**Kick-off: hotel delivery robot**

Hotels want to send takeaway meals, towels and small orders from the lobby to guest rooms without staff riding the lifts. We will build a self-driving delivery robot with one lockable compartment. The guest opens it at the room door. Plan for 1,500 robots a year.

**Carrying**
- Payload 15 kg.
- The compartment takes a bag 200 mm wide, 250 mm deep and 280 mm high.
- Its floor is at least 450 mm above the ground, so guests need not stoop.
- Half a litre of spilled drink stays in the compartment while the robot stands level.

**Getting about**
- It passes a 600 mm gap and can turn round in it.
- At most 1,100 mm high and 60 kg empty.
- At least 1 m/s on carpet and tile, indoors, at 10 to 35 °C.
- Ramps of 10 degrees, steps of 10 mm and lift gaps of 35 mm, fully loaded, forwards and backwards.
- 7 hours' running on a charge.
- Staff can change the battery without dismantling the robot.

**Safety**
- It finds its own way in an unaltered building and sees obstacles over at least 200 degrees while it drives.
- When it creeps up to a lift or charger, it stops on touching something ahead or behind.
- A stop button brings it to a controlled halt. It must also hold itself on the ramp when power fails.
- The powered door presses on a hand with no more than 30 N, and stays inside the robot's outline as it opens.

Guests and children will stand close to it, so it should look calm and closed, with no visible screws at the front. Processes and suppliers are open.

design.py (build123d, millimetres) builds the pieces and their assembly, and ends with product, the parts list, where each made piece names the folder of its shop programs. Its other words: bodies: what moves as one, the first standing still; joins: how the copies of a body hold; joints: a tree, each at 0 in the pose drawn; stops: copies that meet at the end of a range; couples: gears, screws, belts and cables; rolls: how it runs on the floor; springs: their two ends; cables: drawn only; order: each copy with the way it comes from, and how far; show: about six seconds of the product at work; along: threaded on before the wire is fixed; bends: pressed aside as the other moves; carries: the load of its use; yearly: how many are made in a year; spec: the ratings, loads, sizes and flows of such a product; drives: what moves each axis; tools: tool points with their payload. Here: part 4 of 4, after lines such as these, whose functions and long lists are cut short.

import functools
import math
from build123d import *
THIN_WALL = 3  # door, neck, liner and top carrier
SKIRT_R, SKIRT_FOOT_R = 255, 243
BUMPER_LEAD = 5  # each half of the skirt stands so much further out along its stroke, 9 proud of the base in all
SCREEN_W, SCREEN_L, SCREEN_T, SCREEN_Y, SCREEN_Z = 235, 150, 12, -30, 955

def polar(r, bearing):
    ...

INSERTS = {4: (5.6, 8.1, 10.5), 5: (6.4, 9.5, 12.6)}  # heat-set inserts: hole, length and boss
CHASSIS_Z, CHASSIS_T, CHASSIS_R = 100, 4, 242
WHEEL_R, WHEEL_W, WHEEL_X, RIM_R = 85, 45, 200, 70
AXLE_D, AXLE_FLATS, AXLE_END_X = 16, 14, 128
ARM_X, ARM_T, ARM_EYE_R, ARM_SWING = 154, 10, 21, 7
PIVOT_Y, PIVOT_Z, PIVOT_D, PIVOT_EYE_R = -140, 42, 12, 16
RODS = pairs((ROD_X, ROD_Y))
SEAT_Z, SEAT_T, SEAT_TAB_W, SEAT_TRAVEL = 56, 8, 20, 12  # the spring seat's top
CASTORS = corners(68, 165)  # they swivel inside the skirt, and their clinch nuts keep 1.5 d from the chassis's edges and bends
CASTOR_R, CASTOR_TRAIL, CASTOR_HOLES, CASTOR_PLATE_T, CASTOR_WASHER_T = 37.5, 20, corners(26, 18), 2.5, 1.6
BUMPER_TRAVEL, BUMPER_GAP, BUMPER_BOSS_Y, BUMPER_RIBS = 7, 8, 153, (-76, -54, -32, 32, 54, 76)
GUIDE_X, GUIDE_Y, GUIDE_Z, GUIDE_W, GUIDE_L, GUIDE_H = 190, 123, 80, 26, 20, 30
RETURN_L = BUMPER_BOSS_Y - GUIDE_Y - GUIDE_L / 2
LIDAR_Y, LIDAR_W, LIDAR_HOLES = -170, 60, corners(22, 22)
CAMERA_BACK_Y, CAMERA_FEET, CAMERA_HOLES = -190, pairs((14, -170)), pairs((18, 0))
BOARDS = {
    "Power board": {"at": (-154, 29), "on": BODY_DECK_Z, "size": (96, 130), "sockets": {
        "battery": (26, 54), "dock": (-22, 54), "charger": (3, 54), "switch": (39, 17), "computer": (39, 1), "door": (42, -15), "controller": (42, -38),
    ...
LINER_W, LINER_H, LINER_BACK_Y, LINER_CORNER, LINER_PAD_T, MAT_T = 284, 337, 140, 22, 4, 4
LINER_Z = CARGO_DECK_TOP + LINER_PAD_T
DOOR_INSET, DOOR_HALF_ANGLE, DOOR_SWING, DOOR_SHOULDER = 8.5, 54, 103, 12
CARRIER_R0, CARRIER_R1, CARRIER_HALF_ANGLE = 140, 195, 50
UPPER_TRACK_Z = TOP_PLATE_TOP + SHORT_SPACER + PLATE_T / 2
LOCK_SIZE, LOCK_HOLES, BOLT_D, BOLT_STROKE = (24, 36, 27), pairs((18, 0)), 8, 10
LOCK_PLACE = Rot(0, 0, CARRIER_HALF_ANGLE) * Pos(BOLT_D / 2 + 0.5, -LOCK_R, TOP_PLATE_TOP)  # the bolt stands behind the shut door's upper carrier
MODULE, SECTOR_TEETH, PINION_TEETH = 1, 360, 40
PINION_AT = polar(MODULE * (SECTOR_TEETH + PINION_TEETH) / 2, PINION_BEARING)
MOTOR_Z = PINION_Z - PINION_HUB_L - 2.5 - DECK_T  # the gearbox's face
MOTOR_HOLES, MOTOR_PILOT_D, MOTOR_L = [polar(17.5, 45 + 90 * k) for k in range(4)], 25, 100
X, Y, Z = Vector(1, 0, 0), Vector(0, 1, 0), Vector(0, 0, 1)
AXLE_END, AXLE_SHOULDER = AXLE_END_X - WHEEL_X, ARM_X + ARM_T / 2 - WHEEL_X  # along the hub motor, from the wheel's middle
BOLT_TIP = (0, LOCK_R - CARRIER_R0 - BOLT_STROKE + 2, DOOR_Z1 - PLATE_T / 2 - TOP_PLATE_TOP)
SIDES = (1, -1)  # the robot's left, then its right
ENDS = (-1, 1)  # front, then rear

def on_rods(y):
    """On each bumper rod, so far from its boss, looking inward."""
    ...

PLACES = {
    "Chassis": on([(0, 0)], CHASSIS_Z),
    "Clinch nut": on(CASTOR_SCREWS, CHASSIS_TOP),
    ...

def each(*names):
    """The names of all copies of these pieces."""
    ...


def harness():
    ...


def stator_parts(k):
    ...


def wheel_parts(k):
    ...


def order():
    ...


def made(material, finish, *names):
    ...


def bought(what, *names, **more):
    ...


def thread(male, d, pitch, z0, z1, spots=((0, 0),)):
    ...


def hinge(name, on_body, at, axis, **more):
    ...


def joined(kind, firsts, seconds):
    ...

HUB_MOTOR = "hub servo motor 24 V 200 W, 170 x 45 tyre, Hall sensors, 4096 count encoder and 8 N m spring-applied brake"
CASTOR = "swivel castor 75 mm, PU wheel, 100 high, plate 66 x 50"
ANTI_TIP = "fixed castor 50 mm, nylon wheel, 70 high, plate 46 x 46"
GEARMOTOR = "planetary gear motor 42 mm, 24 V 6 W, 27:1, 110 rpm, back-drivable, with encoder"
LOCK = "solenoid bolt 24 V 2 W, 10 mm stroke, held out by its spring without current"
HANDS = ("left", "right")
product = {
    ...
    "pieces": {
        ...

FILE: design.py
        **made("acetal (POM)", "white plastic", "Door roller", "Door sector", "Guide block"),
        **made("brass C360", "brass", "Door pinion"),
        **made("brass C260", "nickel", "Charging strip"),
        **made("FR4", "green plastic", *BOARDS),

        **bought(HUB_MOTOR, "Hub motor stator", finish="steel", grams=1590, threads=thread(True, AXLE_D, 1.5, AXLE_END, AXLE_SHOULDER - ARM_T)),
        **bought(HUB_MOTOR, "Hub motor rotor", finish="aluminium", grams=980),
        **bought(HUB_MOTOR, "Hub motor magnets", finish="nickel", grams=225),
        **bought(HUB_MOTOR, "Hub motor encoder", finish="green plastic", grams=10),
        **bought(HUB_MOTOR, "Hub motor bearing", finish="steel", grams=22),
        **bought(HUB_MOTOR, "Hub motor brake", finish="blackened steel", grams=560),
        **bought(HUB_MOTOR, "Hub motor brake disc", finish="steel", grams=60),
        **bought(HUB_MOTOR, "Tyre", finish="black rubber", grams=370),
        **bought(CASTOR, "Castor plate", "Castor fork", finish="zinc steel", grams=140),
        **bought(CASTOR, "Castor wheel", finish="dark grey plastic", grams=120),
        **bought(ANTI_TIP, "Anti-tip fork", finish="zinc steel", grams=90),
        **bought(ANTI_TIP, "Anti-tip wheel", finish="dark grey plastic", grams=32),
        **bought(LOCK, "Door lock", finish="zinc steel", grams=95),
        **bought(LOCK, "Lock plunger", finish="steel", grams=14),
        **bought(GEARMOTOR, "Door gearmotor", finish="zinc steel", grams=430, threads=thread(False, 4, 0.7, 0, -9, MOTOR_HOLES)),
        **bought(GEARMOTOR, "Gearmotor shaft", finish="steel", grams=20),
        **bought("lithium iron phosphate battery 24 V 30 Ah with protection board, thermistor and CAN gauge", "Battery", finish="#2458a8 plastic", grams=7000),
        **bought("dual servo driver 24 V, 2 x 15 A rated, 30 A peak, CAN, quick-stop input", "Motor driver", finish="black paint", material="aluminium", grams=480),
        **bought("DC contactor 24 V 50 A, coil 2 W", "Contactor", finish="black plastic", grams=70),
        **bought("fuse holder with 30 A 32 V fuse", "Main fuse", finish="black plastic", grams=35),
        **bought("industrial computer 24 V 25 W with Wi-Fi and 4G", "Computer", finish="dark grey paint", material="aluminium", grams=1200),
        **bought("2D lidar 12 V 3 W, 270 degrees, 25 m", "Lidar", finish="black plastic", grams=190, threads=thread(False, 3, 0.5, 0, 8, LIDAR_HOLES)),
        **bought("time-of-flight depth camera, 70 degrees wide and 50 high, USB 5 V 3 W", "Depth camera", finish="black plastic", grams=130, threads=thread(False, 3, 0.5, 0, 8, CAMERA_HOLES)),
        **bought("infrared-pass window 46 x 3", "Camera window", finish="#2a0d08 plastic", material="PC", grams=6),
        **bought("ultrasonic ranging module 5 V, two 16 mm transducers", "Sonar", finish="#17110e plastic", grams=14),
        **bought("rubber sleeve for a 16 transducer in a 20 hole, 10 long", "Sonar sleeve", finish="black rubber", material="rubber", grams=1.4),
        **bought("slotted optical switch 5 V, 10 mm gap", "Bumper switch", "End switch", finish="black plastic", grams=3),
        **bought("infrared cliff sensor 5 V, range 150 mm", "Cliff sensor", finish="black plastic", grams=3),
        **bought("10.1 inch touch display 12 V 6 W", "Touchscreen", finish="#2f6f72 plastic", grams=520),
        **bought("speaker 40 mm 4 ohm 3 W", "Speaker", finish="black plastic", grams=28),
        **bought("six-microphone array USB 5 V", "Microphone ring", finish="green plastic", grams=18),
        **bought("self-adhesive antenna 50 x 14", "Antenna", finish="black plastic", grams=1),
        **bought("addressable LED strip 5 V 3 W, 8 x 370, self-adhesive", "LED strip", finish="white plastic", grams=8, flexible=True),
        **bought("fan 80 x 25, 5 V 2 W", "Fan", finish="black plastic", grams=80),
        **bought("filter foam 84 x 10 with adhesive rim", "Fan filter", finish="black rubber", material="foam", grams=2),
        **bought("emergency stop button 22 mm, latching, two NC contacts 24 V 5 A", "Stop button", finish="red plastic", grams=45, threads=thread(True, 22, 1, 0, -14)),
        **bought("latching push switch 22 mm 24 V 10 A", "Power switch", finish="stainless steel", grams=35, threads=thread(True, 22, 1, 0, -14)),
        **bought("momentary push switch 22 mm 24 V 3 A", "Brake release button", finish="stainless steel", grams=35, threads=thread(True, 22, 1, 0, -14)),
        **bought("key switch 22 mm 24 V 3 A, springs back, with two keys", "Key switch", finish="stainless steel", grams=45, threads=thread(True, 22, 1, 0, -14)),
        **bought("keyed two-pole panel socket 22 mm 10 A, with dust cap", "Charging socket", finish="black plastic", grams=25, threads=thread(True, 22, 1, 0, -14)),
        **bought("crimp ring terminal M3, 1.5 mm2", "Strip lug", finish="nickel", material="copper", grams=0.7),
        **bought("panel nut M22 x 1", "Panel nut", finish="zinc steel", grams=5, threads=thread(False, 22, 1, 0, 4)),
        **bought("flanged plain bush 12 x 14 x 13", "Pivot bush", finish="bronze", material="sintered bronze", grams=5),
        **bought("rubber buffer ring 20 x 6, for a 10 rod", "Rubber buffer", finish="black rubber", material="rubber", grams=2),
        **bought("rubber sleeve 12 x 20, for an 8 post", "End stop", finish="black rubber", material="rubber", grams=1.5),
        **bought("cable grommet for a 40 hole in 3 mm", "Deck grommet", finish="black rubber", material="rubber", grams=3),
        **bought("cable grommet for a 40 hole in 4 mm", "Trunk grommet", finish="black rubber", material="rubber", grams=3),
        **bought("cable grommet for a 25 hole in 4 mm", "Chassis grommet", finish="black rubber", material="rubber", grams=2),
        **bought("self-adhesive brush strip 7 x 5", "Sill brush", "Side brush", finish="black rubber", material="felt", grams=3),
        **bought("nylon P-clip 32, for M5", "Trunk clip", finish="black plastic", material="PA6", grams=4),
        **bought("T-slot nut M5, slot 6", "Slot nut", finish="zinc steel", grams=2, threads=thread(False, 5, 0.8, 1.2, -3.2)),
        **bought("spacer 8 x 4.3 x 8", "Track spacer", "Sector spacer", finish="aluminium", material="aluminium", grams=0.8),
        **bought("compression spring 8 x 1.5, 32 free, 14 N/mm", "Levelling spring", finish="zinc steel", material="spring steel", grams=4),
        **bought("spacer 10 x 5.3 x 22", "Nose spacer", finish="zinc steel", material="steel", grams=9.7),
        **bought("spacer 6 x 3.2 x 10", "Switch spacer", finish="aluminium", material="aluminium", grams=0.5),
        **bought("large washer 20 x 5.3 x 1.5", "Buffer washer", finish="zinc steel", material="steel", grams=3.4),
        **bought("knurled thumb screw DIN 464 M4 x 8", "Thumb screw", finish="zinc steel", material="steel", grams=8, threads=thread(True, 4, 0.7, 0, -8)),
        **bought("spacer 8 x 4.3 x 34", "Head spacer", finish="aluminium", material="aluminium", grams=3.3),
        **bought("spacer 8 x 4.3 x 20", "End stop post", finish="aluminium", material="aluminium", grams=1.9),
        **bought("spacer 8 x 4.3 x 4", "Liner spacer", finish="aluminium", material="aluminium", grams=0.4),
        **bought("self-adhesive steel disc 9 x 1", "Cover keeper", finish="zinc steel", material="steel", grams=0.5),
        **bought("MAGNET 10x3", "Cover magnet"),
        **bought("spacer 6.5 x 4.1 x 3", "Roller spacer", finish="steel", material="steel", grams=0.5),
        **bought("BEARING 624", "Bearing inner ring", "Bearing outer ring"),
        **bought("CLINCH M6", "Clinch nut"),
        **bought("CLINCH M5", "Spacer nut"),
        **bought("CLINCH M4", "Base deck nut", "Body deck nut", "Head plate nut"),
        **bought("STUD M4x12", "Unit stud"),
        **bought("ISO10511 M4", "Unit nut"),
        **bought("ISO7089 M6", "Castor washer"),
        **bought("STANDOFF M3x12", "Standoff"),
        **bought("STUD M3x12", "Strip stud"),
        **bought("heat-set insert M4 x 8.1, for a 5.6 hole", "Shell insert", finish="brass", material="brass", grams=1, threads=thread(False, 4, 0.7, 0, -INSERTS[4][1])),
        **bought("heat-set insert M5 x 9.5, for a 6.4 hole", "Bumper insert", finish="brass", material="brass", grams=1.3, threads=thread(False, 5, 0.8, 0, -INSERTS[5][1])),
        **bought("ISO2338 4x16", "Track dowel", "Sector dowel"),
        **bought("ISO2338 6x10", "Post dowel"),
        **bought("DIN6799 6", "Bumper clip"),
        **bought("DIN6799 9", "Pivot clip"),
        **bought("ISO4032 M3", "Strip nut"),
        **bought("DIN137 M3", "Strip washer"),
        **bought("ISO4032 M4", "Roller nut"),
        **bought("ISO4032 M16x1.5", "Axle nut"),
        **bought("ISO7089 M16", "Axle washer"),
        **bought("ISO4026 M4x6", "Set screw"),
        **bought("ISO7380 M3x6", "Cliff sensor screw", "Board screw"),
        **bought("ISO7380 M3x8", "Camera screw", "End switch screw"),
        **bought("ISO7380 M3x10", "Lidar screw"),
        **bought("ISO7380 M3x16", "Bumper switch screw"),
        **bought("ISO7380 M4x6", "Bridge screw"),
        **bought("ISO7380 M4x8", "Neck screw", "Door screw", "Rear shell screw", "Top screw", "Tray screw", "Camera foot screw", "Door lock screw"),
        **bought("ISO7380 M4x10", "Gearmotor screw", "Front shell screw"),
        **bought("ISO7380 M4x12", "Liner screw", "Vane screw"),
        **bought("ISO7380 M4x16", "Track screw", "Sector screw"),
        **bought("ISO7380 M4x25", "End stop screw"),
        **bought("ISO7380 M4x30", "Fan screw"),
        **bought("ISO7380 M4x35", "Guide screw"),
        **bought("ISO7380 M4x40", "Head screw", "Hanger screw"),
        **bought("ISO7380 M5x8", "Slot screw"),
        **bought("ISO7380 M5x16", "Rod screw"),
        **bought("ISO7380 M6x12", "Castor screw"),
        **bought("ISO7380 M6x16", "Pillar screw", "Lower post screw", "Upper post screw"),
        **bought("ISO4762 M4x8", "Bracket screw"),
        **bought("ISO4762 M4x12", "Roller screw"),
        **bought("ISO4762 M4x16", "Inner roller screw"),
        **bought("ISO4762 M5x35", "Nose screw"),
        **bought("ISO4762 M5x55", "Body deck screw"),
    },
    "bodies": {
        "frame": ["Chassis-1"],
        "arms": each("Arm plate", "Arm boss", "Cross tube", "Spring seat", "Pivot bush", "Axle washer", "Axle nut") + stator_parts(1) + stator_parts(2),
        **{f"{hand} wheel": wheel_parts(k) for k, hand in enumerate(HANDS, 1)},
        **{f"castor swivel {k}": [f"Castor fork-{k}"] for k in range(1, 5)},
        **{f"castor wheel {k}": [f"Castor wheel-{k}"] for k in range(1, 5)},
        **{f"anti-tip wheel {k}": [f"Anti-tip wheel-{k}"] for k in (1, 2)},
        **{f"{end} bumper": [f"Bumper-{k + 1}", *[copy for name in ("Bumper insert", "Bumper rod", "Bumper clip") for copy in each(name)[2 * k:2 * k + 2]]]
           for k, end in enumerate(("front", "rear"))},
        "door": each("Door", "Door carrier", "Door screw", "Vane screw", "Roller spacer", "Roller screw", "Inner roller screw", "Roller nut", "Bearing inner ring",
                     "Door sector", "Sector dowel", "Sector spacer", "Sector screw"),
        "door lock": ["Lock plunger-1"],
        **{f"door roller {k}": [f"Door roller-{k}", f"Bearing outer ring-{k}"] for k in range(1, 7)},
        "door pinion": each("Gearmotor shaft", "Door pinion", "Set screw"),
    },
    "joins": [
        *joined("weld", each("Arm boss", "Spring seat") + each("Cross tube") * 2, each("Arm plate") * 3),  # MIG fillets
        *joined("press", each("Pivot bush"), each("Arm boss") * 2),
        *joined("press", each("Clinch nut"), ["Chassis-1"] * 16),
        *joined("press", each("Base deck nut", "Spacer nut", "Body deck nut", "Head plate nut"), ["Base deck-1"] * 16 + ["Body deck-1"] * 6 + ["Head plate-1"] * 6),
        *joined("press", each("Unit stud"), ["Battery bridge-1"] * 8 + ["Body deck-1"] * 4),
        *joined("press", each("End stop"), each("End stop post")),
        *joined("press", each("Standoff"), ["Body deck-1"] * 12),
        *joined("press", each("Post dowel", "Track dowel", "Sector dowel"), ["Base deck-1"] * 4 + ["Cargo deck-1"] * 6 + ["Top plate-1"] * 2 + ["Door carrier-1"] * 2),
        *joined("press", each("Strip stud"), sorted(each("Charging strip") * 2)),
        *joined("press", each("Shell insert"), ["Front base shell-1"] * 4 + ["Front body shell-1"] * 4),
        *joined("press", each("Bumper insert"), sorted(each("Bumper") * 2)),
        *joined("press", each("Bearing outer ring"), each("Door roller")),
        *joined("press", each("Rubber buffer"), each("Spring rod") * 2),
        *joined("press", each("Sonar sleeve"), ["Front base shell-1"] * 2 + ["Rear base shell-1"] * 8),
        *joined("press", sorted(each("Sonar") * 2), each("Sonar sleeve")),
        *joined("glue", each("Light band", "Speaker", "Microphone ring", "Antenna", "Touchscreen", "Cover magnet"), ["Top carrier-1"] * 11),
        *joined("glue", each("Cover keeper"), ["Top cover-1"] * 4), *joined("magnet", each("Cover keeper"), each("Cover magnet")),
        *joined("glue", each("Door sill", "Sill brush", "Side brush"), ["Front body shell-1"] * 4),
        ["LED strip-1", "Light band-1", "glue"], ["Camera window-1", "Front base shell-1", "glue"],
        ["Lower slit liner-1", "Neck-1", "glue"], ["Upper slit liner-1", "Body deck-1", "glue"], ["Fan filter-1", "Body deck-1", "glue"],
        *joined("glue", each("Battery pad", "Battery runner"), ["Battery bridge-1", "Battery tray-1", "Battery tray-1"]), ["Cargo mat-1", "Cargo liner-1", "rests"],
    ],
    "joints": [
        hinge("arms", "frame", (ARM_X, PIVOT_Y, PIVOT_Z), X, range=[-ARM_SWING, ARM_SWING]),
        *[hinge(f"{hand} wheel", "arms", (side * WHEEL_X, 0, WHEEL_R), X) for hand, side in zip(HANDS, SIDES)],
        *[hinge(f"castor swivel {k}", "frame", (x, y, CHASSIS_Z - 9), Z) for k, (x, y) in enumerate(CASTORS, 1)],
        *[hinge(f"castor wheel {k}", f"castor swivel {k}", (x, y + CASTOR_TRAIL, CASTOR_R), X) for k, (x, y) in enumerate(CASTORS, 1)],
        *[hinge(f"anti-tip wheel {k}", "frame", at.position, X) for k, at in enumerate(PLACES["Anti-tip wheel"], 1)],
        *[{"name": name, "type": "slide", "on": "frame", "moves": name, "at": [GUIDE_X, end * GUIDE_Y, GUIDE_Z], "axis": [0, -end, 0], "range": [0, BUMPER_TRAVEL]}
          for name, end in zip(("front bumper", "rear bumper"), ENDS)],
        {"name": "door lock", "type": "slide", "on": "frame", "moves": "door lock", "at": list((LOCK_PLACE * Pos(0, 0, BOLT_TIP[2])).position),
         "axis": [*polar(-1, CARRIER_HALF_ANGLE), 0], "range": [0, BOLT_STROKE]},
        hinge("door", "frame", (0, 0, UPPER_TRACK_Z), Z, range=[0, DOOR_SWING], after={"door lock": BOLT_STROKE}),
        *[hinge(f"door roller {k}", "door", at.position, Z) for k, at in enumerate(PLACES["Door roller"], 1)],
        hinge("door pinion", "frame", (*PINION_AT, MOTOR_Z), Z),
    ],
    "stops": [
        *[{"joint": "arms", "at": at, "between": [f"Spring seat-{k}", f"Rubber buffer-{k + more}"]} for k in (1, 2) for at, more in ((-ARM_SWING, 0), (ARM_SWING, 2))],
        *[{"joint": name, "at": 0, "between": [f"Bumper clip-{k}", f"Guide block-{k}"]} for name, k in (("front bumper", 1), ("rear bumper", 3))],
        *[{"joint": name, "at": BUMPER_TRAVEL, "between": [f"Bumper-{k}", f"Nose plate-{k}"]} for name, k in (("front bumper", 1), ("rear bumper", 2))],
        *[{"joint": "door", "at": at, "between": ["Door carrier-2", f"End stop-{k}"]} for k, at in ((1, 0), (2, DOOR_SWING))],
    ],
    "bends": [[strip, "Door-1"] for strip in each("Sill brush", "Side brush")],
    "couples": [{"follows": "door pinion", "drive": "door", "ratio": -SECTOR_TEETH / PINION_TEETH, "between": ["Door pinion-1", "Door sector-1"]}],
    "springs": [
        *[{"copy": f"Suspension spring-{k}", "from": ["arms", [*spot, SEAT_Z]], "to": ["frame", [*spot, CHASSIS_Z]]} for k, spot in enumerate(RODS, 1)],
        *[{"copy": f"Bumper spring-{k + 1}", "from": ["front bumper" if k < 2 else "rear bumper", list(a.position)], "to": ["frame", list(b.position)]}
          for k, (a, b) in enumerate(zip(on_rods(0), on_rods(RETURN_L)))],
    ],
    "rolls": {"along": [0, -1, 0], "wheels": [["left wheel", "Tyre-1"], ["right wheel", "Tyre-2"], *[[f"castor wheel {k}", f"Castor wheel-{k}"] for k in range(1, 5)]]},
    "drives": [
        *[{"joint": f"{hand} wheel", "by": [f"Hub motor stator-{k}", f"Hub motor rotor-{k}"], "rated": 6, "peak": 12, "speed": 810, "brake": True} for k, hand in enumerate(HANDS, 1)],
        {"joint": "door", "by": ["Door gearmotor-1", "Gearmotor shaft-1"], "rated": 3, "peak": 5, "speed": 40},
        {"joint": "door lock", "by": ["Door lock-1", "Lock plunger-1"], "rated": 2, "peak": 2, "speed": 100},
    ],
    "tools": [{"on": "Cargo mat-1", "at": [0, -30, LINER_Z + THIN_WALL + MAT_T], "payload_kg": 15}],
    "carries": [{"on": ["Cargo mat-1"], "newtons": 150}],
    # Rails
    #   Battery, 24 V, 30 A: battery > main fuse > contactor > motor driver; 4 mm2 wire, minus straight to the driver.
    #   Charge, 29 V, 8 A: outer strips or charging socket > a diode each > 10 A fuse > main fuse > battery, also when that is flat or the robot is off.
    #     The diodes keep strips and socket dead. The dock switches on when it finds the middle strip's resistor.
    #   Logic, 24 V, 5 A: main fuse > power board's 5 A fuse > power switch > computer, door board, door lock and both converters.
    #   Key, 24 V, 0.1 A: power board's 5 A fuse > key switch > a diode > door lock, by a core of the door board's lead.
    #     It is fed ahead of the power switch, and by the charger when the battery is flat. The bolt is drawn back while the key is turned.
    #   Stop, 24 V, 1 A: logic rail > both contacts of the stop button > driver's quick-stop input, and the coils of contactor and brake relay.
    #     The driver ramps down by itself; two capacitors hold both coils for about 0.8 s, then the drive is cut and the brakes close.
    #     The door's H-bridge is fed from between the contacts: the first cuts it off, the second parts its capacitor from the quick-stop input.
    #   Brakes, 24 V, 0.7 A: logic rail > brake relay. They close whenever that rail fails; the release button, fed ahead of the power switch, opens them while it is held.
    #   12 V, 3 A: touchscreen and lidar.
    #   5 V, 3 A: controller board, sonars, cliff sensors, bumper switches and fan. The door board makes its own 5 V for the LED strip and end switches.
    # Loads and their cables, each a sheathed lead with all its cores and a keyed plug that fits only sockets of its own pin-out; the plugs are not drawn
    #   Hub motors with Hall sensors and encoders: motor driver, one lead through each axle.
    #   Door gearmotor with encoder, door lock, end switches, LED strip: door board.
    #   Sonars, cliff sensors, bumper switches, fan: controller board. CAN joins it to the motor driver, the battery's gauge, the door board and the computer.
    #   Lidar (Ethernet), depth camera and microphones (USB), touchscreen, speaker, antennas: computer.
    #   Brakes, release button, stop button, power switch, key switch, contactor coil, quick-stop input, strips, charging socket: power board.
    "cables": harness(),
    "order": order(),
    "show": [
        {"move": {"roll": 450}, "seconds": 1.5},
        {"light": True, "seconds": 0.3},
        {"move": {"door lock": BOLT_STROKE}, "seconds": 0.2},
        {"move": {"door": DOOR_SWING}, "seconds": 2.6},
        {"move": {"door": 0}, "seconds": 2.6},
        {"move": {"door lock": 0}, "seconds": 0.2},
        {"move": {"roll": 0}, "seconds": 1.5},
    ],
    "spec": {"size": [2 * SKIRT_R, 2 * (SKIRT_R + BUMPER_LEAD), SCREEN_Z + SCREEN_T], "grams": 50000, "volts": 24, "watts": 100, "run_hours": 7},
}
